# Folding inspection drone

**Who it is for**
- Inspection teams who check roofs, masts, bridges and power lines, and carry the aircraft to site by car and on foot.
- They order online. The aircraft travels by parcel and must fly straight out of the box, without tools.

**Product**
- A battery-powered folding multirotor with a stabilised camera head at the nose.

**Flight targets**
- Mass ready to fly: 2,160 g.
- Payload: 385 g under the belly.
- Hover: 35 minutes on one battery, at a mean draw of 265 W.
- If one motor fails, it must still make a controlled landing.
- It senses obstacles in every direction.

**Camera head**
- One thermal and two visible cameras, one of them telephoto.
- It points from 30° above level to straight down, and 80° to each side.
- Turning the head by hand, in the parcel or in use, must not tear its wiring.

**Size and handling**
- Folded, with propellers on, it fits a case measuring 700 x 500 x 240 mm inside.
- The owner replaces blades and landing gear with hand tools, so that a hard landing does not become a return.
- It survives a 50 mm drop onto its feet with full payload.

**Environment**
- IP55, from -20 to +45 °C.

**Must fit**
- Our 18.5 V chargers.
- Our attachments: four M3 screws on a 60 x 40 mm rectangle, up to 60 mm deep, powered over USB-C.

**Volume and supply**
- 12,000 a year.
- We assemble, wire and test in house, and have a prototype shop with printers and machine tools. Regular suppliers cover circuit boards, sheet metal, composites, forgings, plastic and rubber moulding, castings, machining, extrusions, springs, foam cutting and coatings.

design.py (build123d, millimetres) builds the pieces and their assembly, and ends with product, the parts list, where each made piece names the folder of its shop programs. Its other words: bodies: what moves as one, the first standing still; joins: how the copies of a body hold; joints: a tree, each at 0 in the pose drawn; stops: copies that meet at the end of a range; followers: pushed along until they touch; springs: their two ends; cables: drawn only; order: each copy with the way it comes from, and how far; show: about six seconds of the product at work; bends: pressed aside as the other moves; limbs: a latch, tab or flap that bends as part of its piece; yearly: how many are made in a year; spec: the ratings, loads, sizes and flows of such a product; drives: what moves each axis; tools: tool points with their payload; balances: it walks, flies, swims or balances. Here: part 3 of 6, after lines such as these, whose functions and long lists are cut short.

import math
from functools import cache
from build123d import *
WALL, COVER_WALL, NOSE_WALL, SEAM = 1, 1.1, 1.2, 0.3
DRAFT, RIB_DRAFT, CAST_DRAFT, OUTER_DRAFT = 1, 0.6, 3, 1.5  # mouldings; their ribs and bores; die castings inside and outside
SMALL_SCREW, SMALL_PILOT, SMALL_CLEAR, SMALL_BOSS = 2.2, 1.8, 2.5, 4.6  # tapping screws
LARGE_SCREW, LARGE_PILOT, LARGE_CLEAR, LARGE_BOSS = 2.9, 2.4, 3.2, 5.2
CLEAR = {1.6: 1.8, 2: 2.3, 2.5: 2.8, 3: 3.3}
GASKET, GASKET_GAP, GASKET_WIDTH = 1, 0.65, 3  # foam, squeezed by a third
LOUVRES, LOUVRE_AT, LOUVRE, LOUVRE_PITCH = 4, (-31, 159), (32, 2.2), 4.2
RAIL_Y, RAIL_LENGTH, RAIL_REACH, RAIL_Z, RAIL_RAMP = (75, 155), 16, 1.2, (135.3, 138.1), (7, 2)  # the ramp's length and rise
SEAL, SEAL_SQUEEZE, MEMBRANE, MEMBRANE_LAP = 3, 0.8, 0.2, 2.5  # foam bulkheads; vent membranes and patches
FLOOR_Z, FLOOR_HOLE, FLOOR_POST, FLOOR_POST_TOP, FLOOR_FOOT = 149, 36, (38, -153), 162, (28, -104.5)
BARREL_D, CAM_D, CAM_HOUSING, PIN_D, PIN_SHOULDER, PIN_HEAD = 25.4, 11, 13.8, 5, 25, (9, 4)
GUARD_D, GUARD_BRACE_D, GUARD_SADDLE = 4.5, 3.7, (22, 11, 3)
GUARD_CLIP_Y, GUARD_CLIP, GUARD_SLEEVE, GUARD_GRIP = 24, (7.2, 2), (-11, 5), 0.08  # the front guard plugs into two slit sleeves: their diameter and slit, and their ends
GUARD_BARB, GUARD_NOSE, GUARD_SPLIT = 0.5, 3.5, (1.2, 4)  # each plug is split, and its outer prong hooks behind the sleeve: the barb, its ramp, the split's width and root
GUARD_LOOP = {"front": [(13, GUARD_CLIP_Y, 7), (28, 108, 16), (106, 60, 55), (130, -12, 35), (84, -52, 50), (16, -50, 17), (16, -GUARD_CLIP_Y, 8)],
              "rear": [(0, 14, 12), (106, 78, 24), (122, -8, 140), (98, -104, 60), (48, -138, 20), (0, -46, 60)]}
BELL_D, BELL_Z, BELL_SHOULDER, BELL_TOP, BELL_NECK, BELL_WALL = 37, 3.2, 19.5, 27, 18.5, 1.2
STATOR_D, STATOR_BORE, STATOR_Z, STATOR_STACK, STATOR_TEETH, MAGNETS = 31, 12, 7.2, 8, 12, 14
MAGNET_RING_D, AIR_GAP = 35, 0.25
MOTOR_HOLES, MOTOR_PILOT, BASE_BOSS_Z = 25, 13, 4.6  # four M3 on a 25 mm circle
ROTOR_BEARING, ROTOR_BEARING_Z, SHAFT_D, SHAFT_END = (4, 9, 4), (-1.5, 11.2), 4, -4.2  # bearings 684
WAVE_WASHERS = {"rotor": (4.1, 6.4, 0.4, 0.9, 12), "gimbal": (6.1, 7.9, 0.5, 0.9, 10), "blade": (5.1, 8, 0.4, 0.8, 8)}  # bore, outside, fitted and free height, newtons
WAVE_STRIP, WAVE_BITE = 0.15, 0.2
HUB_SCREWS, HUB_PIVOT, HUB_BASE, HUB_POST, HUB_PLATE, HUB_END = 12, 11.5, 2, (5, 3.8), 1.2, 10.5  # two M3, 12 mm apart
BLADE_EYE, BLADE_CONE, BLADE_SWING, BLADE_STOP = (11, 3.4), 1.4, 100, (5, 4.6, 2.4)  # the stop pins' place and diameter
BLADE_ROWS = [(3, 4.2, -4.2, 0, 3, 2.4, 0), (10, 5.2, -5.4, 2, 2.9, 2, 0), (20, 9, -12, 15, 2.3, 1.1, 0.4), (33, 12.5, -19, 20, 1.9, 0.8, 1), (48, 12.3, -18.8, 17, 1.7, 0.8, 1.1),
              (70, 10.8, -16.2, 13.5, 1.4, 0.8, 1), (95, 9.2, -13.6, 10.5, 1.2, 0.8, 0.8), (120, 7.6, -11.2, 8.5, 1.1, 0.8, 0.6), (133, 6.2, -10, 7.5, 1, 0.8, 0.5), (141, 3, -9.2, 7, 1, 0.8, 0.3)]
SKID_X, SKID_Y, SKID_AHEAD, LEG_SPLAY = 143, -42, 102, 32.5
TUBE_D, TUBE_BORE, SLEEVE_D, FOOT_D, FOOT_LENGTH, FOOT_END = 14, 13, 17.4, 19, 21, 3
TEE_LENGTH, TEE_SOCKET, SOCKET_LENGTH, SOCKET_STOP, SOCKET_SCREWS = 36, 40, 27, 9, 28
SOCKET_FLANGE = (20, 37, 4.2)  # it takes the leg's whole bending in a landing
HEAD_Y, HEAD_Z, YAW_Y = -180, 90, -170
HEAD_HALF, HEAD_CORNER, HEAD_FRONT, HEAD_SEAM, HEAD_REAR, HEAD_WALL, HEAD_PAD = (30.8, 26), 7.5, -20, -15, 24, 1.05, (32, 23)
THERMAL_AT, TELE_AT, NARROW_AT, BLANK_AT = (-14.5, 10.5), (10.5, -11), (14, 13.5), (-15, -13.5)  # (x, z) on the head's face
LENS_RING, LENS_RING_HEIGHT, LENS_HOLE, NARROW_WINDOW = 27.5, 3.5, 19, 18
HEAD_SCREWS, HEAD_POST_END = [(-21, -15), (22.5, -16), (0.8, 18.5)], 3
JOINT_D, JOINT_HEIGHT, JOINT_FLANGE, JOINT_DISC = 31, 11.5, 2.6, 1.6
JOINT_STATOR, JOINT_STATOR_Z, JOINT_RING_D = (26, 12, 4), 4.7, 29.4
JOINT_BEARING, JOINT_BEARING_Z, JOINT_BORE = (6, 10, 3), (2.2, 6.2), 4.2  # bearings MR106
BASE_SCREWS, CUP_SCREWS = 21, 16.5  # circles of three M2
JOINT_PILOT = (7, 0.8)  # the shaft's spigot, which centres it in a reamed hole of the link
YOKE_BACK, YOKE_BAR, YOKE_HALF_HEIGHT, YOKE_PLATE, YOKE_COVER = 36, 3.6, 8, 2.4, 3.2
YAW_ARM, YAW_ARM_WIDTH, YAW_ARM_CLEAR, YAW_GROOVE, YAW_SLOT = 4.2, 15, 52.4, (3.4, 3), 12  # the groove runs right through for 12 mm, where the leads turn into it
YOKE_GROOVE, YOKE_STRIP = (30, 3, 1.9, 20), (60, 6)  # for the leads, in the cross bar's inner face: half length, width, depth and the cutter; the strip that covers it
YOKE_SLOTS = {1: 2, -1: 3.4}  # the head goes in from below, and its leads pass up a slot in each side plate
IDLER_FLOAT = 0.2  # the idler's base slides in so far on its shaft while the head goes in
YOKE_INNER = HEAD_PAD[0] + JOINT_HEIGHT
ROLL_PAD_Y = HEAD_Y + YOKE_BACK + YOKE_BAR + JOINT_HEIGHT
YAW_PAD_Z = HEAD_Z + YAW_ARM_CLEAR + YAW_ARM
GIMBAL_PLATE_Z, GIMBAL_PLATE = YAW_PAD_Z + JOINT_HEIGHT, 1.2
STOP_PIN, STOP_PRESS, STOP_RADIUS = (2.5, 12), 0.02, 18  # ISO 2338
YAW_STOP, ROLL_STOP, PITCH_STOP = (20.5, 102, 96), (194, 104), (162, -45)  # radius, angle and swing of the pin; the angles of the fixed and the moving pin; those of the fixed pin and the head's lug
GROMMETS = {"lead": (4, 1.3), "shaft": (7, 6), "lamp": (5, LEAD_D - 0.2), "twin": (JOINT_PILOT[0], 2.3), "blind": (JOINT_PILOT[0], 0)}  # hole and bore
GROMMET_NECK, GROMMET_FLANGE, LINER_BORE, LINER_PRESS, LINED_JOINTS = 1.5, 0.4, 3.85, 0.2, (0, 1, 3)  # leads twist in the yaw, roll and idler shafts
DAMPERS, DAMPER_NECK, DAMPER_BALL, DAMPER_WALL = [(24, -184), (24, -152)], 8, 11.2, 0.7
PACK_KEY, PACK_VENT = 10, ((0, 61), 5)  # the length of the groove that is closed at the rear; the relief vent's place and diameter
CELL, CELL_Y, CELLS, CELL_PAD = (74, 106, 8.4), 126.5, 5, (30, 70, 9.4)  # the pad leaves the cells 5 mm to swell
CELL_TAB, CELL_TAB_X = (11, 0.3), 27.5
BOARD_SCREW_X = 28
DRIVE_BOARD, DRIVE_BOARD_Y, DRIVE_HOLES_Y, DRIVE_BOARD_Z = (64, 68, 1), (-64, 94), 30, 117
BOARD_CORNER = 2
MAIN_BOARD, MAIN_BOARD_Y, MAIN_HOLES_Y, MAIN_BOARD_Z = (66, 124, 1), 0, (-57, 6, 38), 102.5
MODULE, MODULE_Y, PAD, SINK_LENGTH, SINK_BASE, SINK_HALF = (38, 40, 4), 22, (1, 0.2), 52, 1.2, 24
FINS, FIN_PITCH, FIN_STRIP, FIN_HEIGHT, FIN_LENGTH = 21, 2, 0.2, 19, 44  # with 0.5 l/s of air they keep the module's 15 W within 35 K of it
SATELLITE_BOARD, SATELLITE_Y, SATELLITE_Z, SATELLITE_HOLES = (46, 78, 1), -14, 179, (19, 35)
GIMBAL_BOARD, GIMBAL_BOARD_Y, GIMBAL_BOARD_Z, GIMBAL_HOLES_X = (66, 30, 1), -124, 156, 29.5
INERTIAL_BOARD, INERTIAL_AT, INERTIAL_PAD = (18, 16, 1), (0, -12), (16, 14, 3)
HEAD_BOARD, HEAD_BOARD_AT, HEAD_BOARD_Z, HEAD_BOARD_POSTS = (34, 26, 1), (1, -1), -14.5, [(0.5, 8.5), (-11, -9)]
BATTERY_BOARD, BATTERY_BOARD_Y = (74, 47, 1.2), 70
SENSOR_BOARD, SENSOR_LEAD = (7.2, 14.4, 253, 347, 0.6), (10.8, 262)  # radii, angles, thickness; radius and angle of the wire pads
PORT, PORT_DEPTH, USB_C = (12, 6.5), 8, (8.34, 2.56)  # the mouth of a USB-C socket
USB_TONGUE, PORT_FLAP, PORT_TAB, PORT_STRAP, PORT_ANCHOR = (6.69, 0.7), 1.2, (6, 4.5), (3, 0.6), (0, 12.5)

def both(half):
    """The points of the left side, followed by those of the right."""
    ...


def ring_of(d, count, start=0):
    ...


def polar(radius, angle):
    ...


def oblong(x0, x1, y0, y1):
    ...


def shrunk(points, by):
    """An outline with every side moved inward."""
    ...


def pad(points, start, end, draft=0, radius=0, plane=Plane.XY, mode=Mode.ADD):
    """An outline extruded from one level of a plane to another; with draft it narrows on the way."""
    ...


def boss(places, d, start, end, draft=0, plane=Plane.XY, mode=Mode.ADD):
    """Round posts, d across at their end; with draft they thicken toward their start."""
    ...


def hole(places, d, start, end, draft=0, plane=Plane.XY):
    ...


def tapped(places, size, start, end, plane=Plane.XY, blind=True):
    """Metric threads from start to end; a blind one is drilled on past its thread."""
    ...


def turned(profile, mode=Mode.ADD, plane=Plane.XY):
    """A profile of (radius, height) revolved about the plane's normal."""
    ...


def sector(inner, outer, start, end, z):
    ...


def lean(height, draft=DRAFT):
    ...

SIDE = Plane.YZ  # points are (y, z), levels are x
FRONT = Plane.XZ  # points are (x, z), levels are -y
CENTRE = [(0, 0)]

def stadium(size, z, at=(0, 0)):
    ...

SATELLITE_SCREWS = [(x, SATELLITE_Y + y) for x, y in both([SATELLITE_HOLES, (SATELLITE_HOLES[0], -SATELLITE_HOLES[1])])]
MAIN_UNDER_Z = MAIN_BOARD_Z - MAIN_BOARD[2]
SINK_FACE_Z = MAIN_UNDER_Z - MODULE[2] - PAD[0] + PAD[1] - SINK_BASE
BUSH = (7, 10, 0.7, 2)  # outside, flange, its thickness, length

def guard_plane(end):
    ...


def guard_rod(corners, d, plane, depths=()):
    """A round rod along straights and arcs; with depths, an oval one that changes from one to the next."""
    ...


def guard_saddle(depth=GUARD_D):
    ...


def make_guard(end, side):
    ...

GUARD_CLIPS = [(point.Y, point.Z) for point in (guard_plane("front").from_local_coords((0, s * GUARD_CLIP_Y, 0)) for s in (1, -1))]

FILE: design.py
def make_front_right_guard():
    """It would meet the body, so its barbs are pinched and it is pulled off over the motor before the arm folds."""
    (back, mouth), (split_width, root), hook = GUARD_SLEEVE, GUARD_SPLIT, GUARD_SLEEVE[0] - 0.1
    with BuildPart() as guard:
        guard_rod([(hook, GUARD_CLIP_Y, 0), *GUARD_LOOP["front"], (hook, -GUARD_CLIP_Y, 0)], GUARD_D, guard_plane("front"))
        boss(GUARD_CLIPS, GUARD_CLIP[0] - 1, mouth, mouth + 1.2, plane=SIDE)
        for y, z in GUARD_CLIPS:
            for x, shift, d in ((hook, GUARD_BARB + 0.1, GUARD_D - 0.2), (back - GUARD_NOSE, 0, GUARD_D - 1)):
                with BuildSketch(SIDE.offset(x)), Locations((y + math.copysign(shift, y), z)):
                    Circle(d / 2)
            loft(ruled=True)
            pad(oblong(back - GUARD_NOSE, root, y - split_width / 2, y + split_width / 2), z - GUARD_D, z + GUARD_D, mode=Mode.SUBTRACT)
        mirror(about=Plane.XZ, mode=Mode.REPLACE)
    return guard.part


def make_guard_bracket():
    d, slit = GUARD_CLIP
    with BuildPart() as bracket:
        guard_rod([(0, GUARD_CLIP_Y, 0), (0, -GUARD_CLIP_Y, 0)], GUARD_D, guard_plane("front"))
        guard_saddle()
        boss(GUARD_CLIPS, d, *GUARD_SLEEVE, plane=SIDE)
        hole(GUARD_CLIPS, GUARD_D - GUARD_GRIP, *GUARD_SLEEVE, plane=SIDE)
        for y, z in GUARD_CLIPS:
            pad(oblong(*GUARD_SLEEVE, y - slit / 2, y + slit / 2), z, z - d, mode=Mode.SUBTRACT)
        mirror(about=Plane.XZ, mode=Mode.REPLACE)
    return bracket.part


def make_rear_left_guard():
    return make_guard("rear", 1)


def make_rear_right_guard():
    return make_guard("rear", -1)


# ================================================================ Rotor drives
BEARING_TUBE_TOP = ROTOR_BEARING_Z[1] + ROTOR_BEARING[2]
BASE_PLATE, TURNING_STOCK, BEARING_LAND = 1.3, 0.4, 7.8
BELL_NOSE, BELL_CEILING, NECK_DEPTH = 5.5, 18.6, 5.4
# Outer rings are pressed in. The shafts slide through the inner rings, and a wave washer preloads each pair and takes up the tolerances.
BEARING_PRESS, JOURNAL_PLAY, STATOR_SEAT, MAGNET_SEAT = 0.01, 0.01, STATOR_BORE - 0.04, MAGNET_RING_D + 0.04  # stator and magnet ring are glued


def make_motor_base(stock=0):
    """With stock: as cast, before its seats are turned and its feet tapped."""
    r, (low, high), width = BELL_D / 2 - 0.6, ROTOR_BEARING_Z, ROTOR_BEARING[2]
    seat = (ROTOR_BEARING[1] - BEARING_PRESS) / 2
    with BuildPart() as base:
        turned([(0, 0), (r, 0), (r - 0.1, BELL_Z - 0.5), (r - 1.2, BELL_Z - 0.5), (r - 1.3, BASE_PLATE), (7, BASE_PLATE), (6.7, STATOR_Z + stock), (0, STATOR_Z + stock)])
        boss(CENTRE, STATOR_SEAT + 2 * stock, STATOR_Z, BEARING_TUBE_TOP, stock and 1.5)
        if not stock:
            chamfer(base.edges().sort_by(Axis.Z)[-1], 0.3)
        boss(CENTRE, MOTOR_PILOT, 0, low)
        boss(ring_of(MOTOR_HOLES, 4, 45), 6, BASE_PLATE, BASE_BOSS_Z, CAST_DRAFT)
        for angle in range(0, 360, 90):
            extrude(sector(7.8, 16.2, angle - 27, angle + 27, 0), BASE_PLATE, mode=Mode.SUBTRACT)
        if stock:
            hole(CENTRE, BEARING_LAND - 1.8, BEARING_TUBE_TOP, low, 2)
        else:
            hole(CENTRE, BEARING_LAND, low, BEARING_TUBE_TOP)
            turned([(0, low), (seat + 0.3, low), (seat, low + 0.3), (seat, low + width), (0, low + width)], Mode.SUBTRACT)
            turned([(0, high), (seat, high), (seat, high + width - 0.3), (seat + 0.3, high + width), (0, high + width)], Mode.SUBTRACT)
            tapped(ring_of(MOTOR_HOLES, 4, 45), 3, 0, BASE_BOSS_Z, blind=False)
    return base.part


HUB_SCREW_PLACES = [(0, s * HUB_SCREWS / 2) for s in (1, -1)]
MAGNET_SEAT_TOP = STATOR_Z + STATOR_STACK + 0.5

def bell_room(stock=0):
    """The inside of the bell, as (radius, height) from the rim to the axis."""
    seat, inner = MAGNET_SEAT / 2, BELL_D / 2 - BELL_WALL - 0.4
    skirt = [(seat - stock, BELL_Z)] if stock else [(seat + 0.3, BELL_Z), (seat, BELL_Z + 0.3), (seat, MAGNET_SEAT_TOP), (inner - 0.1, MAGNET_SEAT_TOP)]
    return [*skirt, (inner - 0.2, BELL_CEILING), (BELL_NECK / 2 - 1.2, BELL_TOP - NECK_DEPTH), (4.2, BELL_TOP - NECK_DEPTH), (3.9, BEARING_TUBE_TOP + 1), (BELL_NOSE / 2, BEARING_TUBE_TOP + 0.6), (BELL_NOSE / 2, BEARING_TUBE_TOP), (0, BEARING_TUBE_TOP)]


@cache
def bell_windows():
    with BuildPart() as windows:
        for k in range(7):
            extrude(sector(10.2, 16, k * 360 / 7 - 19, k * 360 / 7 + 19, BELL_CEILING - 0.5), BELL_TOP - BELL_CEILING)
    return windows.part


@cache
def bell_pockets():
    """The neck is cored from inside, beside the hub's screws."""
    with BuildPart() as pockets:
        for angle in (0, 180):
            loft([sector(4.3 + by, 7.9 - by, angle - 58 + 8 * by, angle + 58 - 8 * by, z) for by, z in ((0, BELL_TOP - NECK_DEPTH), (0.25, BELL_TOP - 1.3))], ruled=True)
    return pockets.part


def make_motor_bell(stock=0):
    """With stock: as cast, before it is bored and tapped."""
    r = BELL_D / 2
    with BuildPart() as bell:
        turned([(r, BELL_Z), (r - 0.3, BELL_SHOULDER - 0.8), (r - 1.4, BELL_SHOULDER + 0.6), (BELL_NECK / 2, BELL_TOP - 4), (BELL_NECK / 2 - 0.15, BELL_TOP), (0, BELL_TOP), *reversed(bell_room(stock))])
        add(bell_windows(), mode=Mode.SUBTRACT)
        add(bell_pockets(), mode=Mode.SUBTRACT)
        if not stock:
            hole(CENTRE, SHAFT_D, BEARING_TUBE_TOP, BELL_TOP)
            tapped(HUB_SCREW_PLACES, 3, BELL_TOP, BELL_TOP - NECK_DEPTH, blind=False)
    return bell.part


CLIP_GROOVE = (3.2, 0.65)  # for DIN 6799 3.2
SHAFT_SEAT, SHAFT_JOURNAL = SHAFT_D + 0.03, SHAFT_D - JOURNAL_PLAY
CLIP_Z = ROTOR_BEARING_Z[0] - WAVE_WASHERS["rotor"][2]
SHAFT_TOP = BELL_TOP + HUB_BASE - 0.2  # the end centres the hub


def make_motor_shaft():
    r, run, low = SHAFT_SEAT / 2, SHAFT_JOURNAL / 2, SHAFT_END
    groove = CLIP_Z
    with BuildPart() as shaft:
        turned([(0, low), (run - 0.3, low), (run, low + 0.3), (run, groove - CLIP_GROOVE[1]), (CLIP_GROOVE[0] / 2, groove - CLIP_GROOVE[1]), (CLIP_GROOVE[0] / 2, groove), (run, groove),
                (run, BEARING_TUBE_TOP), (r, BEARING_TUBE_TOP + 0.3), (r, SHAFT_TOP - 0.3), (r - 0.3, SHAFT_TOP), (0, SHAFT_TOP)])
    return shaft.part


HUB_PIVOTS = [(s * HUB_PIVOT, 0) for s in (1, -1)]
HUB_TOP = HUB_BASE + HUB_POST[1]


def lozenge(waist, z):
    """A disc with a tapering, round-ended wing to each blade pivot."""
    slope = math.asin((waist - HUB_END) / 2 / HUB_PIVOT)
    near, far = ((x + r * math.sin(slope), r * math.cos(slope)) for x, r in ((0, waist / 2), (HUB_PIVOT, HUB_END / 2)))
    with BuildSketch(Plane.XY.offset(z)) as sketch:
        Circle(waist / 2)
        with Locations(*HUB_PIVOTS):
            Circle(HUB_END / 2)
        Polygon(*both([(near[0], -near[1]), (far[0], -far[1]), far, near]), align=None)
    return sketch.sketch


def make_propeller_hub(cast=False):
    with BuildPart() as hub:
        extrude(lozenge(BELL_NECK, 0), HUB_BASE)
        boss(HUB_PIVOTS, HUB_POST[0] - 0.2, HUB_BASE, HUB_TOP, 1.5)
        x, y, d = BLADE_STOP
        boss(both([(x, y), (x, -y)]), d, HUB_BASE, HUB_TOP - 1, 1.5)
        hole(HUB_SCREW_PLACES, CLEAR[3], 0, HUB_BASE)
        if not cast:
            hole(CENTRE, SHAFT_D + 0.1, 0, HUB_BASE)
            tapped(HUB_PIVOTS, 2.5, HUB_TOP, 0, blind=False)
    return hub.part


HUB_PLATE_HALF = (HUB_PIVOT + HUB_END / 2 - 0.5, HUB_END / 2 - 0.5)
# corners (x, y, radius) of one quarter; the waist clears the hub screws' heads
HUB_PLATE_QUARTER = [(1.8, 2.5, 1.5), (4.2, HUB_PLATE_HALF[1], 1.5), (*HUB_PLATE_HALF, 4.5)]
HUB_PLATE_PLAN = [(sx * x, sy * y, r) for sx, sy in ((1, 1), (1, -1), (-1, -1), (-1, 1)) for x, y, r in HUB_PLATE_QUARTER[::sx * sy]]


def make_hub_plate():
    with BuildPart() as plate:
        with BuildSketch() as plan:
            Polygon(*[(x, y) for x, y, _ in HUB_PLATE_PLAN], align=None)
            for x, y, radius in HUB_PLATE_PLAN:
                fillet(plan.vertices().sort_by_distance((x, y, 0))[0], radius)
        extrude(amount=HUB_PLATE, dir=(0, 0, 1))
        hole(HUB_PIVOTS, CLEAR[2.5], 0, HUB_PLATE)
    return plate.part


def blade_line(row, hand):
    """Trailing edge, crown and leading edge of a section's middle line, as (y, z)."""
    _, lead, trail, angle, _, _, camber = row
    middle = (lead + trail) / 2
    return [(hand * y, lean(y, angle) + rise + lean(max(row[0] - 20, 0), BLADE_CONE)) for y, rise in ((trail, 0), (middle, camber), (lead, 0))]


def blade_section(row, hand):
    x, thickness, land = row[0], row[4], row[5]
    with BuildSketch(SIDE.offset(x)) as section:
        with BuildLine():
            upper, lower = (ThreePointArc(*[(y, z + side * t / 2) for (y, z), t in zip(blade_line(row, hand), (land, thickness, land))]) for side in (1, -1))
            Line(upper @ 0, lower @ 0)
            Line(upper @ 1, lower @ 1)
        make_face()
    return section.sketch


def make_blade(hand):
    """Hand 1 turns anticlockwise as seen from above."""
    d, thickness = BLADE_EYE
    with BuildPart() as blade:
        loft([blade_section(row, hand) for row in BLADE_ROWS])
        Cylinder(d / 2, thickness)
        Cylinder(HUB_POST[0] / 2 + 0.05, thickness, mode=Mode.SUBTRACT)
    return blade.part


def make_anticlockwise_blade():
    return make_blade(1)


def make_clockwise_blade():
    return make_blade(-1)


# ================================================================ Landing gear, built with +z up the strut
TUBE_FIT = TUBE_D + 0.15  # room for the glue


def socket_face():
    """The socket's seat on the chassis; the strut's axis meets it at the origin."""
    return Plane(Rot(0, LEG_SPLAY, 0))


SOCKET_HOLES = [(0, s * SOCKET_SCREWS / 2) for s in (1, -1)]


def make_leg_socket(drilled=True):
    width, length, thickness = SOCKET_FLANGE
    with BuildPart() as socket:
        pad(oblong(-width, width, -length, length), 0, -thickness, plane=socket_face())
        pad(oblong(-width / 2 + 1, width / 2 - 1, -length / 2, length / 2), 8, -12, DRAFT, radius=4, mode=Mode.INTERSECT)
        boss(CENTRE, SLEEVE_D - 0.6, 8, -SOCKET_LENGTH, RIB_DRAFT)
        split(bisect_by=socket_face(), keep=Keep.BOTTOM)
        hole(CENTRE, TUBE_FIT, -SOCKET_LENGTH, -SOCKET_STOP, RIB_DRAFT)
        hole(CENTRE, TUBE_BORE - 1, -SOCKET_STOP, 8, DRAFT)
        if drilled:
            hole(SOCKET_HOLES, CLEAR[3], 0, -thickness - 0.1, plane=socket_face())
    return socket.part


TEE_STOP = SLEEVE_D / 2 + 0.3
ALONG_SKID = Plane.XZ  # levels are -y


def make_skid_tee():
    with BuildPart() as tee:
        boss(CENTRE, SLEEVE_D, -TEE_LENGTH / 2, TEE_LENGTH / 2, plane=ALONG_SKID)
        boss(CENTRE, SLEEVE_D - 0.4, 0, TEE_SOCKET)
        add(tee_bores(), mode=Mode.SUBTRACT)
    return tee.part


@cache
def tee_bores():
    with BuildPart() as bores:
        for side in (1, -1):
            boss(CENTRE, TUBE_FIT, side * TEE_LENGTH / 2, 0, RIB_DRAFT, plane=ALONG_SKID)
        boss(CENTRE, TUBE_FIT, TEE_SOCKET, TEE_STOP, RIB_DRAFT)
    return bores.part


def make_skid_cap():
    with BuildPart() as cap:
        boss(CENTRE, FOOT_D, 0, FOOT_LENGTH)
        fillet(cap.edges().sort_by(Axis.Z)[-1], 4.5)
        chamfer(cap.edges().sort_by(Axis.Z)[0], 0.8)
        hole(CENTRE, TUBE_D - 0.3, 0, FOOT_LENGTH - FOOT_END)
    return cap.part


# ================================================================ Gimbal
# One motor housing serves all joints. It is built along +z from the stator's mounting face to the rotor's.
JOINT_TUBE_TOP = JOINT_BEARING_Z[1] + JOINT_BEARING[2]
JOINT_CEILING = JOINT_HEIGHT - JOINT_DISC
JOINT_SKIRT_Z = JOINT_FLANGE + 0.4
JOINT_CLIP, JOINT_CLIP_Z = (5.3, 0.8), JOINT_BEARING_Z[0] - WAVE_WASHERS["gimbal"][2]  # the snap ring's groove and its upper edge
BASE_PLACES, CUP_PLACES, JOINT_LEAD_AT = ring_of(BASE_SCREWS, 3, 0), ring_of(CUP_SCREWS, 3, 0), (-BASE_SCREWS / 2, 0)
COUNTERSINK = 4.5  # ISO 10642 M2


JOINT_HUB, JOINT_HEAD = 7.2, (8.6, 0.5)  # the shaft's seat in the cup, and its head
JOINT_SHAFT_END, JOINT_SEAT = 0.1, (JOINT_BEARING[1] - BEARING_PRESS) / 2
# Turned profiles as (radius, height): the outside from the flange up, the bore from the top down
JOINT_BASE_OUTSIDE = [(JOINT_D / 2 - 0.3, 0), (JOINT_D / 2, 0.3), (JOINT_D / 2, JOINT_FLANGE), (JOINT_STATOR[1] / 2 + 0.8, JOINT_FLANGE), (JOINT_STATOR[1] / 2 + 0.8, JOINT_STATOR_Z),
                      (JOINT_STATOR[1] / 2 - 0.02, JOINT_STATOR_Z), (JOINT_STATOR[1] / 2 - 0.02, JOINT_TUBE_TOP - 0.2), (JOINT_STATOR[1] / 2 - 0.22, JOINT_TUBE_TOP)]
JOINT_BASE_BORE = [(JOINT_SEAT + 0.3, JOINT_TUBE_TOP), (JOINT_SEAT, JOINT_TUBE_TOP - 0.3), (JOINT_SEAT, JOINT_BEARING_Z[1]), (4.5, JOINT_BEARING_Z[1]), (4.5, JOINT_BEARING_Z[0] + JOINT_BEARING[2]),
                   (JOINT_SEAT, JOINT_BEARING_Z[0] + JOINT_BEARING[2]), (JOINT_SEAT, JOINT_BEARING_Z[0]), (6, JOINT_BEARING_Z[0] - 0.3), (6, 0)]
JOINT_CUP_OUTSIDE = [(JOINT_D / 2, JOINT_SKIRT_Z), (JOINT_D / 2, JOINT_HEIGHT - 0.3), (JOINT_D / 2 - 0.3, JOINT_HEIGHT)]
JOINT_CUP_BORE = [(JOINT_HEAD[0] / 2 + 0.1, JOINT_HEIGHT), (JOINT_HEAD[0] / 2 + 0.1, JOINT_HEIGHT - JOINT_HEAD[1]), (JOINT_HUB / 2, JOINT_HEIGHT - JOINT_HEAD[1]), (JOINT_HUB / 2, JOINT_CEILING),
                  (JOINT_RING_D / 2 + 0.02, JOINT_CEILING), (JOINT_RING_D / 2 + 0.02, JOINT_SKIRT_Z + 0.3), (JOINT_RING_D / 2 + 0.32, JOINT_SKIRT_Z)]
JOINT_JOURNAL = (JOINT_BEARING[0] - JOURNAL_PLAY) / 2
JOINT_SHAFT_OUTSIDE = [(JOINT_JOURNAL - 0.3, JOINT_SHAFT_END), (JOINT_JOURNAL, JOINT_SHAFT_END + 0.3), (JOINT_JOURNAL, JOINT_TUBE_TOP), (JOINT_HUB / 2 - 0.1, JOINT_TUBE_TOP), (JOINT_HUB / 2 + 0.015, JOINT_TUBE_TOP + 0.3),
                       (JOINT_HUB / 2 + 0.015, JOINT_HEIGHT - JOINT_HEAD[1]), (JOINT_HEAD[0] / 2, JOINT_HEIGHT - JOINT_HEAD[1]), (JOINT_HEAD[0] / 2, JOINT_HEIGHT)]
JOINT_SHAFT_TOP, SPIGOT = JOINT_HEIGHT + JOINT_PILOT[1], JOINT_PILOT[0] / 2 - 0.015
JOINT_SPIGOT = [(SPIGOT, JOINT_HEIGHT), (SPIGOT, JOINT_SHAFT_TOP - 0.3), (SPIGOT - 0.3, JOINT_SHAFT_TOP)]
JOINT_MOUTH = 0.7  # the countersink that eases the leads round the shaft's end


def make_gimbal_motor_base():
    with BuildPart() as base:
        turned(JOINT_BASE_OUTSIDE + JOINT_BASE_BORE)
        tapped(BASE_PLACES, 2, 0, JOINT_FLANGE, blind=False)
        hole([JOINT_LEAD_AT], GROMMETS["lead"][0], 0, JOINT_FLANGE)
    return base.part


def make_gimbal_motor_cup():
    with BuildPart() as cup:
        turned(JOINT_CUP_OUTSIDE + JOINT_CUP_BORE)
        with Locations(*[Location((x, y, JOINT_CEILING), (180, 0, 0)) for x, y in CUP_PLACES]):
            CounterSinkHole(CLEAR[2] / 2, COUNTERSINK / 2, JOINT_DISC, 90)
    return cup.part


def make_gimbal_shaft():
    """Hollow for the leads. Its head lies between the cup and the link."""
    bore, groove = JOINT_BORE / 2, JOINT_CLIP_Z
    with BuildPart() as shaft:
        turned([*JOINT_SHAFT_OUTSIDE, *JOINT_SPIGOT, (bore + JOINT_MOUTH, JOINT_SHAFT_TOP), (bore, JOINT_SHAFT_TOP - JOINT_MOUTH), (bore, JOINT_SHAFT_END)])
        turned(oblong(JOINT_CLIP[0] / 2, JOINT_HUB, groove - JOINT_CLIP[1], groove), Mode.SUBTRACT)
    return shaft.part


# The housings' places: the stator's face is the origin, and the lead hole lies toward -x.
YAW_JOINT = Plane((0, YAW_Y, GIMBAL_PLATE_Z), x_dir=(0, -1, 0), z_dir=(0, 0, -1))
ROLL_JOINT = Plane((0, ROLL_PAD_Y, HEAD_Z), x_dir=(0, 0, -1), z_dir=(0, -1, 0))
PITCH_JOINTS = {side: Plane((side * YOKE_INNER, HEAD_Y, HEAD_Z), x_dir=(0, -1, 0), z_dir=(-side, 0, 0)) for side in (1, -1)}
PAD_STOCK, LINK_DRAFT, CUP_SEAT, BASE_SEAT = 0.3, 1.5, CUP_SCREWS + 8, JOINT_D - 2


def make_gimbal_plate():
    with BuildPart() as plate:
        pad(GIMBAL_PLATE_PLAN, 0, GIMBAL_PLATE, radius=GIMBAL_PLATE_CORNER)
        for places, d in GIMBAL_PLATE_HOLES:
            hole(places, d, 0, GIMBAL_PLATE)
    return plate.part


GIMBAL_PLATE_CORNER = 4
PLATE_EAR = DAMPER_NECK / 2 + 2.5
GIMBAL_PLATE_PLAN = both([(DAMPERS[0][0] + PLATE_EAR, DAMPERS[0][1] - YAW_Y - PLATE_EAR), (DAMPERS[0][0] + PLATE_EAR, DAMPERS[0][1] - YAW_Y + 5), (17, 2),
                          (DAMPERS[1][0] + PLATE_EAR, DAMPERS[1][1] - YAW_Y - 5), (DAMPERS[1][0] + PLATE_EAR, DAMPERS[1][1] - YAW_Y + PLATE_EAR)])
GIMBAL_PLATE_HOLES = [(both([(x, y - YAW_Y) for x, y in DAMPERS]), DAMPER_NECK), (ring_of(BASE_SCREWS, 3, -90), CLEAR[2]), (CENTRE, GROMMETS["shaft"][0]), ([(0, BASE_SCREWS / 2)], GROMMETS["lead"][0])]


DAMPER_ENDS = (WALL, GIMBAL_PLATE_Z - FLOOR_Z)  # of the ball, from the nose floor's underside


def damper_ball(inset=0):
    (low, high), waist = DAMPER_ENDS, DAMPER_NECK / 2 - inset if inset else DAMPER_NECK / 2 + 0.5
    with BuildPart() as ball:
        with BuildSketch(Plane.XZ):
            with BuildLine():
                Polyline((waist, low), (0, low), (0, high), (waist, high))
                ThreePointArc((waist, high), (DAMPER_BALL / 2 - inset, (low + high) / 2), (waist, low))
            make_face()
        revolve(axis=Axis.Z)
    return ball.part


def make_damper():
    """A thin-walled ball with a neck and a head at each end. At 30 Shore A it gives 1.6 N/mm."""
    neck, top = DAMPER_NECK / 2, DAMPER_ENDS[1] + GIMBAL_PLATE
    with BuildPart() as damper:
        turned([(0, -1.3), (neck, -1.3), (neck + 0.9, -0.5), (neck + 0.9, 0), (neck, 0), (neck, top), (neck + 0.9, top), (neck + 0.9, top + 0.5), (neck, top + 1.3), (0, top + 1.3)])
        add(damper_ball())
        add(damper_ball(DAMPER_WALL), mode=Mode.SUBTRACT)
        hole(CENTRE, DAMPER_NECK - 2 * DAMPER_WALL, -1.3, top + 1.3)
    return damper.part


YAW_KNEE = 13  # the chamfer of the crank


def yaw_arm_profile():
    """The crank as (y, z), from the yaw pad round to the roll pad."""
    top, under, face, back = YAW_PAD_Z, YAW_PAD_Z - YAW_ARM, ROLL_PAD_Y, ROLL_PAD_Y + YAW_ARM
    nose, foot, knee = YAW_Y - JOINT_D / 2 - 1, HEAD_Z - JOINT_D / 2 - 1, YAW_KNEE - YAW_ARM * (2 - math.sqrt(2))
    return [(nose, top), (back - YAW_KNEE, top), (back, top - YAW_KNEE), (back, foot), (face, foot), (face, under - knee), (face - knee, under), (nose, under)]


@cache
def yaw_arm_blank():
    """The crank seen from above and from behind: a bar with a round pad at each end."""
    with BuildPart() as blank:
        pad(oblong(-YAW_ARM_WIDTH / 2, YAW_ARM_WIDTH / 2, YAW_Y, ROLL_PAD_Y + 9), HEAD_Z, YAW_PAD_Z + 3)
        boss([(0, YAW_Y)], CUP_SEAT, HEAD_Z + 30, YAW_PAD_Z + 3)
        boss([(0, HEAD_Z)], BASE_SEAT, -ROLL_PAD_Y - 9, -ROLL_PAD_Y + 3, plane=FRONT)
    return blank.part


def cast_link(profile, plane, blank, seats, cast):
    """A link drafted both ways from a plane. Its seats are faced flat; as cast they carry stock."""
    reach = JOINT_D / 2
    with BuildPart() as faced:
        if cast:
            for side in (1, -1):
                pad(shrunk(profile, -PAD_STOCK - lean(reach, LINK_DRAFT)), 0, side * reach, LINK_DRAFT, plane=plane)
        else:
            pad(profile, -reach, reach, plane=plane)
        add(seats, mode=Mode.INTERSECT)
    with BuildPart() as link:
        for side in (1, -1):
            pad(profile, 0, side * reach, LINK_DRAFT, plane=plane)
        add(faced.part)
        add(blank, mode=Mode.INTERSECT)
    return link.part


def seat_spots(*spots):
    """Room for the seats: (plane, level, diameter) of each."""
    with BuildPart() as seats:
        for plane, level, d in spots:
            boss(CENTRE, d, level - 1, level + 1, plane=plane)
    return seats.part


def make_yaw_arm(cast=False):
    seats = seat_spots((YAW_JOINT, JOINT_HEIGHT, CUP_SEAT), (ROLL_JOINT, 0, BASE_SEAT))
    with BuildPart() as arm:
        add(cast_link(yaw_arm_profile(), SIDE, yaw_arm_blank(), seats, cast))
        if not cast:
            width, depth = YAW_GROOVE
            floor = shrunk(yaw_arm_profile(), depth)[1:3]
            pad([(YAW_Y - 30, floor[0][1]), *floor, (floor[1][0], HEAD_Z - 30), (ROLL_PAD_Y + 9, HEAD_Z - 30), (ROLL_PAD_Y + 9, YAW_PAD_Z + 3), (YAW_Y - 30, YAW_PAD_Z + 3)], -width / 2, width / 2, plane=SIDE, mode=Mode.SUBTRACT)
            with BuildSketch(Plane((0, YAW_Y + YAW_SLOT / 2, YAW_PAD_Z))) as slot:
                SlotCenterToCenter(YAW_SLOT, width, 90)
            extrude(slot.sketch, -YAW_ARM, mode=Mode.SUBTRACT)
            tapped(LINK_TAPS, 2, JOINT_HEIGHT, JOINT_HEIGHT + YAW_ARM, YAW_JOINT, blind=False)
            for bore in [YAW_ARM_PILOT, *YAW_ARM_HOLES, *YAW_ARM_PINS]:
                hole(*bore[:4], plane=bore[4])
            with Locations(*[ROLL_JOINT.location * Location((x, y, -YAW_ARM), (180, 0, 0)) for x, y in ROLL_HOLES]):
                CounterSinkHole(CLEAR[2] / 2, COUNTERSINK / 2 + ROLL_SINK, YAW_ARM, 90)
    return arm.part


# The roll base and all cups but the roll cup are turned a quarter against their joints, so that no screw falls in a cable groove.
LINK_TAPS, ROLL_HOLES, ROLL_LEAD_AT = ring_of(CUP_SCREWS, 3, 90), ring_of(BASE_SCREWS, 3, 90), (0, -BASE_SCREWS / 2)
# plain holes: places, diameter, from, to, plane
YAW_ARM_PILOT = (CENTRE, JOINT_PILOT[0], JOINT_HEIGHT, JOINT_HEIGHT + YAW_ARM, YAW_JOINT)
YAW_ARM_HOLES = [(CENTRE, 6, 0, -YAW_ARM, ROLL_JOINT), ([ROLL_LEAD_AT], GROMMETS["lead"][0], 0, -YAW_ARM, ROLL_JOINT)]
PIN_HOLE, ROLL_SINK = STOP_PIN[0] - STOP_PRESS, 0.7  # the roll base's screws lie this far below the face, and end short of the windings
YAW_ARM_PINS = [([polar(*YAW_STOP[:2])], PIN_HOLE, YAW_PAD_Z - YAW_ARM, YAW_PAD_Z, Plane((0, YAW_Y, 0))), ([polar(STOP_RADIUS, ROLL_STOP[0])], PIN_HOLE, -YAW_ARM, 0, ROLL_JOINT)]
YOKE_OUTER, YOKE_REAR, YOKE_FRONT, YOKE_CORNER = YOKE_INNER + YOKE_PLATE, HEAD_Y + YOKE_BACK + YOKE_BAR, HEAD_Y - JOINT_D / 2 - 1, 5
LEVEL_HEAD = Plane.XY.offset(HEAD_Z)


def yoke_plan():
    knee = YOKE_CORNER - 1
    return both([(YOKE_OUTER - YOKE_CORNER, YOKE_REAR), (YOKE_OUTER, YOKE_REAR - YOKE_CORNER), (YOKE_OUTER, YOKE_FRONT), (YOKE_INNER, YOKE_FRONT), (YOKE_INNER, YOKE_REAR - YOKE_BAR - knee), (YOKE_INNER - knee, YOKE_REAR - YOKE_BAR)])


def yoke_side(grow, x, rear):
    """A round boss on the pitch axis with a bar running back from it."""
    with BuildSketch(SIDE.offset(x)) as sketch:
        with Locations((HEAD_Y, HEAD_Z)):
            Circle(BASE_SEAT / 2 + grow)
        Polygon(*oblong(HEAD_Y, rear, HEAD_Z - YOKE_HALF_HEIGHT - grow, HEAD_Z + YOKE_HALF_HEIGHT + grow), align=None)
    return sketch.sketch


@cache
def yoke_blank():
    with BuildPart() as blank:
        extrude(yoke_side(0, 0, YOKE_REAR + 3), YOKE_OUTER + 3, both=True)
        boss([(0, HEAD_Z)], CUP_SEAT, -YOKE_REAR - 3, -YOKE_REAR + YOKE_BAR + 3, plane=FRONT)
    return blank.part


YOKE_CABLE_HOLE, COVER_SCREWS = (HEAD_Y - YOKE_REAR + YOKE_BAR + 7.5, 0), [(-22.3, 4.6), (-22.3, -4.6)]
# the holes that take a grommet: kind, place, the face of its flange, the other face, plane
YOKE_LEADS = [("lead", JOINT_LEAD_AT, -YOKE_PLATE, 0, PITCH_JOINTS[1]), ("shaft", (0, 0), -YOKE_PLATE, 0, PITCH_JOINTS[-1]),
              *(("shaft", YOKE_CABLE_HOLE, -YOKE_PLATE, 0, joint) for joint in PITCH_JOINTS.values())]
YOKE_PILOT, YOKE_TAPS = (CENTRE, JOINT_PILOT[0], JOINT_HEIGHT + YOKE_BAR, JOINT_HEIGHT, ROLL_JOINT), CUP_PLACES
YOKE_HOLES = [*(([place], GROMMETS[kind][0], *faces) for kind, place, *faces in YOKE_LEADS), *((BASE_PLACES, CLEAR[2], -YOKE_PLATE, 0, joint) for joint in PITCH_JOINTS.values()),
              (CENTRE, GROMMETS["shaft"][0], -YOKE_PLATE, 0, PITCH_JOINTS[1])]
YOKE_PINS = [([polar(STOP_RADIUS, ROLL_STOP[1])], PIN_HOLE, JOINT_HEIGHT + YOKE_BAR, JOINT_HEIGHT, ROLL_JOINT), *(([polar(STOP_RADIUS, -PITCH_STOP[0])], PIN_HOLE, -YOKE_PLATE, 0, joint) for joint in PITCH_JOINTS.values())]


def make_yoke(cast=False):
    seats = seat_spots((ROLL_JOINT, JOINT_HEIGHT, CUP_SEAT), *((joint, 0, BASE_SEAT) for joint in PITCH_JOINTS.values()))
    with BuildPart() as yoke:
        add(cast_link(yoke_plan(), LEVEL_HEAD, yoke_blank(), seats, cast))
        for (kind, (ahead, _), *_), (side, width) in zip(YOKE_LEADS, YOKE_SLOTS.items()):
            y, top = HEAD_Y - ahead, HEAD_Z - GROMMETS[kind][0] / 3
            pad(oblong(side * (YOKE_INNER - 2), side * (YOKE_OUTER + 2), y - width / 2, y + width / 2), top, HEAD_Z - BASE_SEAT / 2, -LINK_DRAFT, mode=Mode.SUBTRACT)
        if not cast:
            reach, width, depth, cutter = YOKE_GROOVE
            extrude(stadium((2 * reach + cutter, cutter), HEAD_Z, (0, YOKE_REAR - YOKE_BAR + depth - cutter / 2)), width / 2, both=True, mode=Mode.SUBTRACT)
            tapped(YOKE_TAPS, 2, JOINT_HEIGHT, JOINT_HEIGHT + YOKE_BAR, ROLL_JOINT, blind=False)
            for joint in PITCH_JOINTS.values():
                tapped(COVER_SCREWS, 2, -YOKE_PLATE, 0, joint, blind=False)
            for bore in [YOKE_PILOT, *YOKE_HOLES, *YOKE_PINS]:
                hole(*bore[:4], plane=bore[4])
    return yoke.part


COVER_SKIN, COVER_SEAT = 1.1, 1.6  # the seat of the cover's screws, above the yoke
YOKE_COVER_RIM, YOKE_COVER_REAR = YOKE_INNER + 0.5, YOKE_REAR - 1.5


def yoke_side_block(grow, start, end, rear):
    taper = lean(end - start)
    return loft([yoke_side(grow, start, rear), yoke_side(grow - taper, end, rear - taper)], ruled=True)


def make_yoke_cover():
    """The left cover; turned over, it is the right one."""
    with BuildPart() as cover:
        yoke_side_block(COVER_SKIN + 0.2, YOKE_COVER_RIM, YOKE_OUTER + YOKE_COVER, YOKE_COVER_REAR)
        chamfer(cover.edges().group_by(Axis.X)[-1], 0.7)
        add(yoke_cover_room(), mode=Mode.SUBTRACT)
        boss(COVER_SCREWS, 6.2, COVER_SKIN - YOKE_PLATE - YOKE_COVER, 0.06 - YOKE_PLATE, DRAFT, PITCH_JOINTS[1])
        add(yoke_cover_wells(), mode=Mode.SUBTRACT)
    return cover.part


@cache
def yoke_cover_wells():
    with BuildPart() as wells:
        boss(COVER_SCREWS, 4.3, -YOKE_PLATE - YOKE_COVER, -YOKE_PLATE - COVER_SEAT, DRAFT, PITCH_JOINTS[1])
        boss(COVER_SCREWS, CLEAR[2], -YOKE_PLATE - COVER_SEAT, 0.06 - YOKE_PLATE, plane=PITCH_JOINTS[1])
    return wells.part


@cache
def yoke_cover_room():
    rear = YOKE_COVER_REAR - COVER_SKIN
    with BuildPart() as room:
        yoke_side_block(0.12, YOKE_INNER, YOKE_OUTER, rear)
        yoke_side_block(-0.5, YOKE_INNER, YOKE_OUTER + YOKE_COVER - COVER_SKIN, rear - 0.1)
        pad(oblong(rear - 2, rear + 3, HEAD_Z - YOKE_HALF_HEIGHT - 0.05, HEAD_Z + YOKE_HALF_HEIGHT + 0.05), YOKE_INNER, YOKE_OUTER - 1.5, plane=SIDE)
    return room.part


HEAD_PLACE = Plane((0, HEAD_Y, HEAD_Z), x_dir=(1, 0, 0), z_dir=(0, -1, 0))
HEAD_PLAN = both([(HEAD_HALF[0] - HEAD_CORNER, -HEAD_HALF[1]), (HEAD_HALF[0], HEAD_CORNER - HEAD_HALF[1]), (HEAD_HALF[0], HEAD_HALF[1] - HEAD_CORNER), (HEAD_HALF[0] - HEAD_CORNER, HEAD_HALF[1])])
SEAM_Z, FACE_Z, BACK_Z = -HEAD_SEAM, -HEAD_FRONT, -HEAD_REAR
HEAD_SIDES = {side: Plane((side * (HEAD_PAD[0] - IDLER_FLOAT * (side < 0)), 0, 0), x_dir=(0, 0, 1), z_dir=(-side, 0, 0)) for side in (1, -1)}
HEAD_DRAFT, HEAD_PAD_DEPTH, HEAD_THREAD = 1.5, 3.6, 5.5
HEAD_LUG = (3, 5.5)  # the pitch stops, one for each way: diameter and height
HEAD_SLEEVE, CAMERA_FLANGE, CAMERA_KEY = (21.4, 10), (20.6, 1), (2.4, 2)  # each round camera's seat: diameter and depth; its flange; width and length of its key


@cache
def head_form(inset=0):
    with BuildPart() as form:
        pad(shrunk(HEAD_PLAN, inset), SEAM_Z, BACK_Z + inset, HEAD_DRAFT, radius=7 - inset)
        fillet(form.edges().group_by(Axis.Z)[0], 5 - inset)
    return form.part


@cache
def head_wells():
    with BuildPart() as wells:
        boss(HEAD_SCREWS, 4.4, BACK_Z, -HEAD_POST_END - HEAD_WALL, HEAD_DRAFT)
    return wells.part


def make_head_shell(cast=False):
    with BuildPart() as shell:
        add(head_form())
        for plane in HEAD_SIDES.values():
            boss(CENTRE, HEAD_PAD[1], HEAD_PAD_DEPTH, -PAD_STOCK * cast, CAST_DRAFT, plane=plane)
            boss([polar(STOP_RADIUS, -PITCH_STOP[1])], HEAD_LUG[0], HEAD_PAD[0] - HEAD_HALF[0] + 0.6, -HEAD_LUG[1], HEAD_DRAFT, plane)
        add(head_form(HEAD_WALL), mode=Mode.SUBTRACT)
        boss(HEAD_SCREWS, 4.4 + 2 * 1.1, BACK_Z + 3.5, -HEAD_POST_END, HEAD_DRAFT)
        add(head_well_roots())
        add(head_wells(), mode=Mode.SUBTRACT)
        if not cast:
            hole(HEAD_SCREWS, CLEAR[2], -HEAD_POST_END, -HEAD_POST_END - HEAD_WALL)
            for plane in HEAD_SIDES.values():
                tapped(LINK_TAPS, 2, 0, HEAD_PAD_DEPTH, plane, blind=False)
                hole(CENTRE, JOINT_PILOT[0], 0, HEAD_PAD_DEPTH, plane=plane)
    return shell.part


def head_well_roots():
    with BuildPart() as roots:
        boss(HEAD_SCREWS, 4.4 + 2 * 1.1, BACK_Z, -HEAD_POST_END, HEAD_DRAFT)
        add(head_form(HEAD_WALL / 2), mode=Mode.INTERSECT)
    return roots.part


BEZEL_RIM = SEAM_Z + GASKET_GAP
NARROW_PLAN = oblong(NARROW_AT[0] - NARROW_WINDOW / 2, NARROW_AT[0] + NARROW_WINDOW / 2, NARROW_AT[1] - NARROW_WINDOW / 2 + 0.5, NARROW_AT[1] + NARROW_WINDOW / 2 - 0.5)
BEZEL_FACE, BEZEL_BAND = 1.5, 0.9


@cache
def bezel_room():
    with BuildPart() as room:
        pad(shrunk(HEAD_PLAN, HEAD_WALL + 0.2), BEZEL_RIM, FACE_Z - BEZEL_FACE, CAST_DRAFT + 7, radius=5.6)
    return room.part


def make_head_bezel(cast=False):
    ring = FACE_Z + LENS_RING_HEIGHT
    with BuildPart() as bezel:
        pad(HEAD_PLAN, BEZEL_RIM + BEZEL_BAND, FACE_Z, CAST_DRAFT + 7, radius=7)
        pad(HEAD_PLAN, BEZEL_RIM, BEZEL_RIM + BEZEL_BAND, radius=7)
        fillet(bezel.edges().group_by(Axis.Z)[-1], 1.5)
        for x, y in (THERMAL_AT, TELE_AT):
            turned([(0, FACE_Z - 1), (LENS_RING / 2 + 0.1, FACE_Z - 1), (LENS_RING / 2 - 0.2, ring - 0.5), (LENS_RING / 2 - 0.7, ring), (0, ring)], plane=Plane((x, y, 0)))
        add(bezel_room(), mode=Mode.SUBTRACT)
        ceiling, seat = FACE_Z - BEZEL_FACE, FACE_Z - HEAD_SLEEVE[1]
        boss([THERMAL_AT, TELE_AT], HEAD_SLEEVE[0], ceiling, seat, HEAD_DRAFT)
        hole([THERMAL_AT, TELE_AT], LENS_HOLE, seat, ceiling, HEAD_DRAFT)
        for x, y in (THERMAL_AT, TELE_AT):
            pad(oblong(x - CAMERA_KEY[0] / 2 - 0.05, x + CAMERA_KEY[0] / 2 + 0.05, y - HEAD_SLEEVE[0] / 2 - 0.5, y), seat, seat + CAMERA_KEY[1] + 0.3, mode=Mode.SUBTRACT)
            turned([(0, ceiling), (LENS_HOLE / 2, ceiling), (LENS_HOLE / 2, FACE_Z), (LENS_RING / 2 - 2.6, FACE_Z + 0.8), (LENS_RING / 2 - 2, ring), (0, ring)], Mode.SUBTRACT, Plane((x, y, 0)))
        pad(NARROW_PLAN, FACE_Z, FACE_Z - BEZEL_FACE, 15, radius=4, mode=Mode.SUBTRACT)
        x, y = BLANK_AT
        pad(oblong(x - 7, x + 7, y - 6.5, y + 6.5), FACE_Z, FACE_Z - 0.6, 30, radius=3, mode=Mode.SUBTRACT)
        boss(HEAD_SCREWS, 4.2, ceiling, -HEAD_POST_END, HEAD_DRAFT)
        boss(HEAD_BOARD_POSTS, 3.8, ceiling, HEAD_BOARD_Z, HEAD_DRAFT)
        if not cast:
            tapped(HEAD_BOARD_POSTS, 2, HEAD_BOARD_Z, HEAD_BOARD_Z + HEAD_THREAD)
            tapped(HEAD_SCREWS, 2, -HEAD_POST_END, HEAD_THREAD - HEAD_POST_END)
    return bezel.part


HEAD_GASKET_CORNERS = (6.9, 6.9 - GASKET_WIDTH)


def head_gasket_outlines():
    return [shrunk(HEAD_PLAN, by) for by in (0.1, 0.1 + GASKET_WIDTH)]


def make_head_gasket():
    outer, inner = head_gasket_outlines()
    with BuildPart() as gasket:
        pad(outer, 0, GASKET, radius=HEAD_GASKET_CORNERS[0])
        pad(inner, 0, GASKET, radius=HEAD_GASKET_CORNERS[1], mode=Mode.SUBTRACT)
    return gasket.part


# ================================================================ Boards and cooling
def plain_board(size, holes=(), screw=2.2):
    width, length, thickness = size
    with BuildPart() as board:
        pad(oblong(-width / 2, width / 2, -length / 2, length / 2), 0, thickness, radius=BOARD_CORNER)
        if holes:
            hole(holes, screw, 0, thickness)
    return board.part


DRIVE_BOARD_HOLES = both([(BOARD_SCREW_X, s * DRIVE_HOLES_Y) for s in (1, -1)])
MAIN_BOARD_HOLES = both([(BOARD_SCREW_X, y) for y in MAIN_HOLES_Y])
SATELLITE_BOARD_HOLES = [(x, y - SATELLITE_Y) for x, y in SATELLITE_SCREWS]
GIMBAL_BOARD_HOLES = both([(GIMBAL_HOLES_X, 0)])
HEAD_BOARD_HOLES = [(x - HEAD_BOARD_AT[0], HEAD_BOARD_AT[1] - y) for x, y in HEAD_BOARD_POSTS]  # its parts face the rear
TAB_SLOTS, TAB_SLOT = both([(CELL_TAB_X, (k + 0.5) * CELL[2] - BATTERY_BOARD[1] / 2) for k in range(CELLS)]), (CELL_TAB[0] + 1.4, 1.2)


def make_drive_board():
    return plain_board(DRIVE_BOARD, DRIVE_BOARD_HOLES)


def make_main_board():
    return plain_board(MAIN_BOARD, MAIN_BOARD_HOLES)


def make_satellite_board():
    return plain_board(SATELLITE_BOARD, SATELLITE_BOARD_HOLES, SMALL_CLEAR)


def make_gimbal_board():
    return plain_board(GIMBAL_BOARD, GIMBAL_BOARD_HOLES, SMALL_CLEAR)

def make_inertial_board():
    return plain_board(INERTIAL_BOARD)


def make_head_board():
    return plain_board(HEAD_BOARD, HEAD_BOARD_HOLES)


def make_battery_board():
    """The cells' tabs stand through plated slots and are soldered from the front."""
    with BuildPart() as board:
        add(plain_board(BATTERY_BOARD))
        for place in TAB_SLOTS:
            extrude(stadium(TAB_SLOT, 0, place), BATTERY_BOARD[2], mode=Mode.SUBTRACT)
    return board.part


def make_angle_sensor_board():
    inner, outer, start, end, thickness = SENSOR_BOARD
    with BuildPart() as board:
        extrude(sector(inner, outer, start, end, 0), thickness, dir=(0, 0, 1))
    return board.part


def soft_pad(width, length, thickness):
    with BuildPart() as cushion:
        pad(oblong(-width / 2, width / 2, -length / 2, length / 2), 0, thickness, radius=BOARD_CORNER)
    return cushion.part


def make_inertial_pad():
    return soft_pad(*INERTIAL_PAD)


THERMAL_PAD = (MODULE[0] - 4, MODULE[1] - 4, PAD[0])


def make_thermal_pad():
    return soft_pad(*THERMAL_PAD)


def make_cell_pad():
    return soft_pad(*CELL_PAD)


SINK_LEG, SINK_FOOT = 1.2, BOARD_SCREW_X + 3.6
SINK_HOLES = both([(BOARD_SCREW_X, y - MODULE_Y) for y in MAIN_HOLES_Y[1:]])


def sink_profile():
    """The extruded section as (x, z): a bridge over the module, with a foot on the board at each side."""
    inner, face = SINK_HALF - SINK_LEG, SINK_FACE_Z - MAIN_UNDER_Z
    return both([(inner, face + SINK_BASE), (inner, 0), (SINK_FOOT, 0), (SINK_FOOT, -SINK_LEG), (SINK_HALF, -SINK_LEG), (SINK_HALF, face)])


def make_fin_pack():
    """A strip folded to and fro, from its first wall; its crests are bonded to the sink."""
    half = FIN_STRIP / 2
    with BuildPart() as pack:
        for k in range(FINS):
            x, crest = k * FIN_PITCH, (FIN_HEIGHT - FIN_STRIP) * (k % 2 == 0)
            pad(oblong(x - half, x + half, 0, FIN_LENGTH), 0, FIN_HEIGHT)
            if k < FINS - 1:
                pad(oblong(x, x + FIN_PITCH, 0, FIN_LENGTH), crest, crest + FIN_STRIP)
    return pack.part


def make_heat_sink():
    with BuildPart() as sink:
        pad(sink_profile(), -SINK_LENGTH / 2, SINK_LENGTH / 2, plane=FRONT)
        hole(SINK_HOLES, CLEAR[2], 0, -SINK_LEG)
    return sink.part


def make_port_cover():
    """A rubber bung for the service port, with a lift tab, and a strap whose stud is pulled through the shell."""
    (x, y), edge = PORT_ANCHOR, PORT[1] / 2 + 2
    with BuildPart() as cover:
        extrude(stadium((PORT[0] + 4, PORT[1] + 4), 0), -PORT_FLAP)
        chamfer(cover.edges().group_by(Axis.Z)[0], 0.5)
        pad(oblong(-PORT_TAB[0] / 2, PORT_TAB[0] / 2, -edge + 2, -edge - PORT_TAB[1]), -0.7, -PORT_FLAP - 0.6, radius=1)
        pad(oblong(-PORT_STRAP[0] / 2, PORT_STRAP[0] / 2, edge - 1, y), 0, -PORT_STRAP[1])
        turned([(0, -PORT_FLAP), (2.5, -PORT_FLAP), (2.5, 0), (1.25, 0), (1.25, WALL), (1.8, WALL), (0.7, WALL + 2), (0, WALL + 2)], plane=Plane((x, y, 0)))
        extrude(stadium((USB_C[0] + 0.2, USB_C[1] + 0.2), 0), 3)
        pad(oblong(-USB_TONGUE[0] / 2 - 0.1, USB_TONGUE[0] / 2 + 0.1, -USB_TONGUE[1] / 2 - 0.1, USB_TONGUE[1] / 2 + 0.1), 0.3, 3, mode=Mode.SUBTRACT)
    return cover.part


# ================================================================ Bought parts
def screw(d, length, head, height, drive="cross"):
    """The bearing face is at z = 0 and the shank points down."""
    with BuildPart() as part:
        turned([(0, -length), (d * 0.38, -length), (d / 2, d * 0.12 - length), (d / 2, 0), (head / 2, 0), (head / 2, height * (0.15 if drive == "key" else 0.45)), (head * 0.4, height * (0.65 if drive == "key" else 0.82)), (head * 0.26, height), (0, height)])
        if drive == "key":
            pad(ring_of(d * 0.76, 6), height, 0.3, mode=Mode.SUBTRACT)
        else:
            with Locations((0, 0, height)), PolarLocations(0, 2, angular_range=180):
                Box(head * 0.48, d * 0.22, height * 1.2, mode=Mode.SUBTRACT)
    return part.part


@cache
def pan_screw(d, length):
    """ISO 7045, and the tapping screws."""
    return screw(d, length, *{2: (4, 1.6), 2.5: (5, 2.1), SMALL_SCREW: (4.2, 1.8), LARGE_SCREW: (5.5, 2.4)}[d])


@cache
def button_screw(d, length):
    """ISO 7380."""
    return screw(d, length, *{2.5: (4.7, 1.4), 3: (5.7, 1.65)}[d], "key")


@cache
def sunk_screw(length):
    """ISO 10642 M2."""
    with BuildPart() as part:
        turned([(0, -length), (0.8, -length), (1, 0.2 - length), (1, -1.24), (COUNTERSINK / 2 - 0.01, 0), (0, 0)])
        pad(ring_of(1.5, 6), 0, -0.8, mode=Mode.SUBTRACT)
    return part.part


def make_stop_pin():
    d, length = STOP_PIN
    with BuildPart() as pin:
        boss(CENTRE, d, 0, length)
        chamfer(pin.edges().filter_by(GeomType.CIRCLE), 0.25)
    return pin.part


def make_shaft_liner():
    with BuildPart() as liner:
        turned(oblong(LINER_BORE / 2, (JOINT_BORE + LINER_PRESS) / 2, JOINT_SHAFT_END, JOINT_HEIGHT - JOINT_MOUTH))
    return liner.part


@cache
def grommet(kind):
    """A rubber plug with a flared bore. Its flange lies on z = 0 and its neck, 0.2 over the hole, points down."""
    neck, bore = (d / 2 for d in GROMMETS[kind])
    with BuildPart() as plug:
        turned([(bore, -GROMMET_NECK), (neck - 0.1, -GROMMET_NECK), (neck + 0.1, 0.3 - GROMMET_NECK), (neck + 0.1, 0), (neck + 0.7, 0), (neck + 0.7, GROMMET_FLANGE), (bore and neck - 0.1, GROMMET_FLANGE)])
    return plug.part


HINGE_THREAD = 8


def make_hinge_pin():
    """A shoulder screw after ISO 7379."""
    with BuildPart() as pin:
        head, end = PIN_HEAD[0] / 2, -PIN_SHOULDER - HINGE_THREAD
        turned([(0, end), (1.6, end), (2, end + 0.4), (2, -PIN_SHOULDER), (PIN_D / 2, -PIN_SHOULDER), (PIN_D / 2, 0), (head, 0), (head, PIN_HEAD[1] - 0.5), (head - 0.5, PIN_HEAD[1]), (0, PIN_HEAD[1])])
        pad(ring_of(2.9, 6), PIN_HEAD[1], 1.5, mode=Mode.SUBTRACT)
    return pin.part


def make_hinge_bush():
    d, flange, thickness, length = BUSH
    return flanged_sleeve(d, length, PIN_D + 0.06, flange, thickness)


def ball_row(shoulder, width, grow=0):
    """The balls and their raceway in the inner ring, drawn as one ridge"""
    return [(shoulder / 2 + 0.05, width / 2 + 0.6 + grow), (shoulder / 2 - 0.3 - grow, width / 2 + 0.2 + grow), (shoulder / 2 - 0.3 - grow, width / 2 - 0.2 - grow), (shoulder / 2 + 0.05, width / 2 - 0.6 - grow)]


def inner_ring(size, shoulder):
    bore, _, width = size
    with BuildPart() as ring:
        turned(oblong(bore / 2, shoulder / 2, 0, width))
        turned(ball_row(shoulder, width, 0.05), Mode.SUBTRACT)
    return ring.part


def outer_ring(size, shoulder, land):
    """With its shields, which lie below its faces."""
    _, d, width = size
    with BuildPart() as ring:
        turned([(land / 2, 0), (d / 2, 0), (d / 2, width), (land / 2, width), (land / 2, width - 0.3), (shoulder / 2 + 0.05, width - 0.3), *ball_row(shoulder, width), (shoulder / 2 + 0.05, 0.3), (land / 2, 0.3)])
    return ring.part


def make_rotor_bearing_inner():
    return inner_ring(ROTOR_BEARING, 5.6)


def make_rotor_bearing_outer():
    return outer_ring(ROTOR_BEARING, 5.6, BEARING_LAND)


def make_gimbal_bearing_inner():
    return inner_ring(JOINT_BEARING, 7.3)


def make_gimbal_bearing_outer():
    return outer_ring(JOINT_BEARING, 7.3, 8.8)


def open_clip(groove, d, thickness, gap):
    with BuildPart() as clip:
        turned(oblong(groove / 2, d / 2, 0, thickness))
        pad(oblong(0, d, -gap / 2, gap / 2), 0, thickness, mode=Mode.SUBTRACT)
    return clip.part


@cache
def wave_washer(kind):
    """A bowed spring washer, drawn a little into what it presses on."""
    bore, d, fitted, *_ = WAVE_WASHERS[kind]
    with BuildPart() as washer:
        with BuildSketch(FRONT):
            with BuildLine():
                lower, upper = (ThreePointArc((-d / 2 - 0.05, z), (0, z + fitted + WAVE_BITE - WAVE_STRIP), (d / 2 + 0.05, z)) for z in (0, WAVE_STRIP))
                Line(lower @ 0, upper @ 0)
                Line(lower @ 1, upper @ 1)
            make_face()
        extrude(amount=d, both=True)
        turned(oblong(bore / 2, d / 2, -1, 2), Mode.INTERSECT)
    return washer.part


def membrane(width, length):
    with BuildPart() as patch:
        pad(oblong(-width / 2, width / 2, -length / 2, length / 2), 0, MEMBRANE, radius=1.5)
    return patch.part


MEMBRANES = {"Louvre membrane": (LOUVRE[0] + 2 * MEMBRANE_LAP, LOUVRES * LOUVRE_PITCH + 2 * MEMBRANE_LAP), "Rail membrane": (5, RAIL_LENGTH + 2 * MEMBRANE_LAP), "Battery vent": (PACK_VENT[1] + 2 * MEMBRANE_LAP,) * 2}
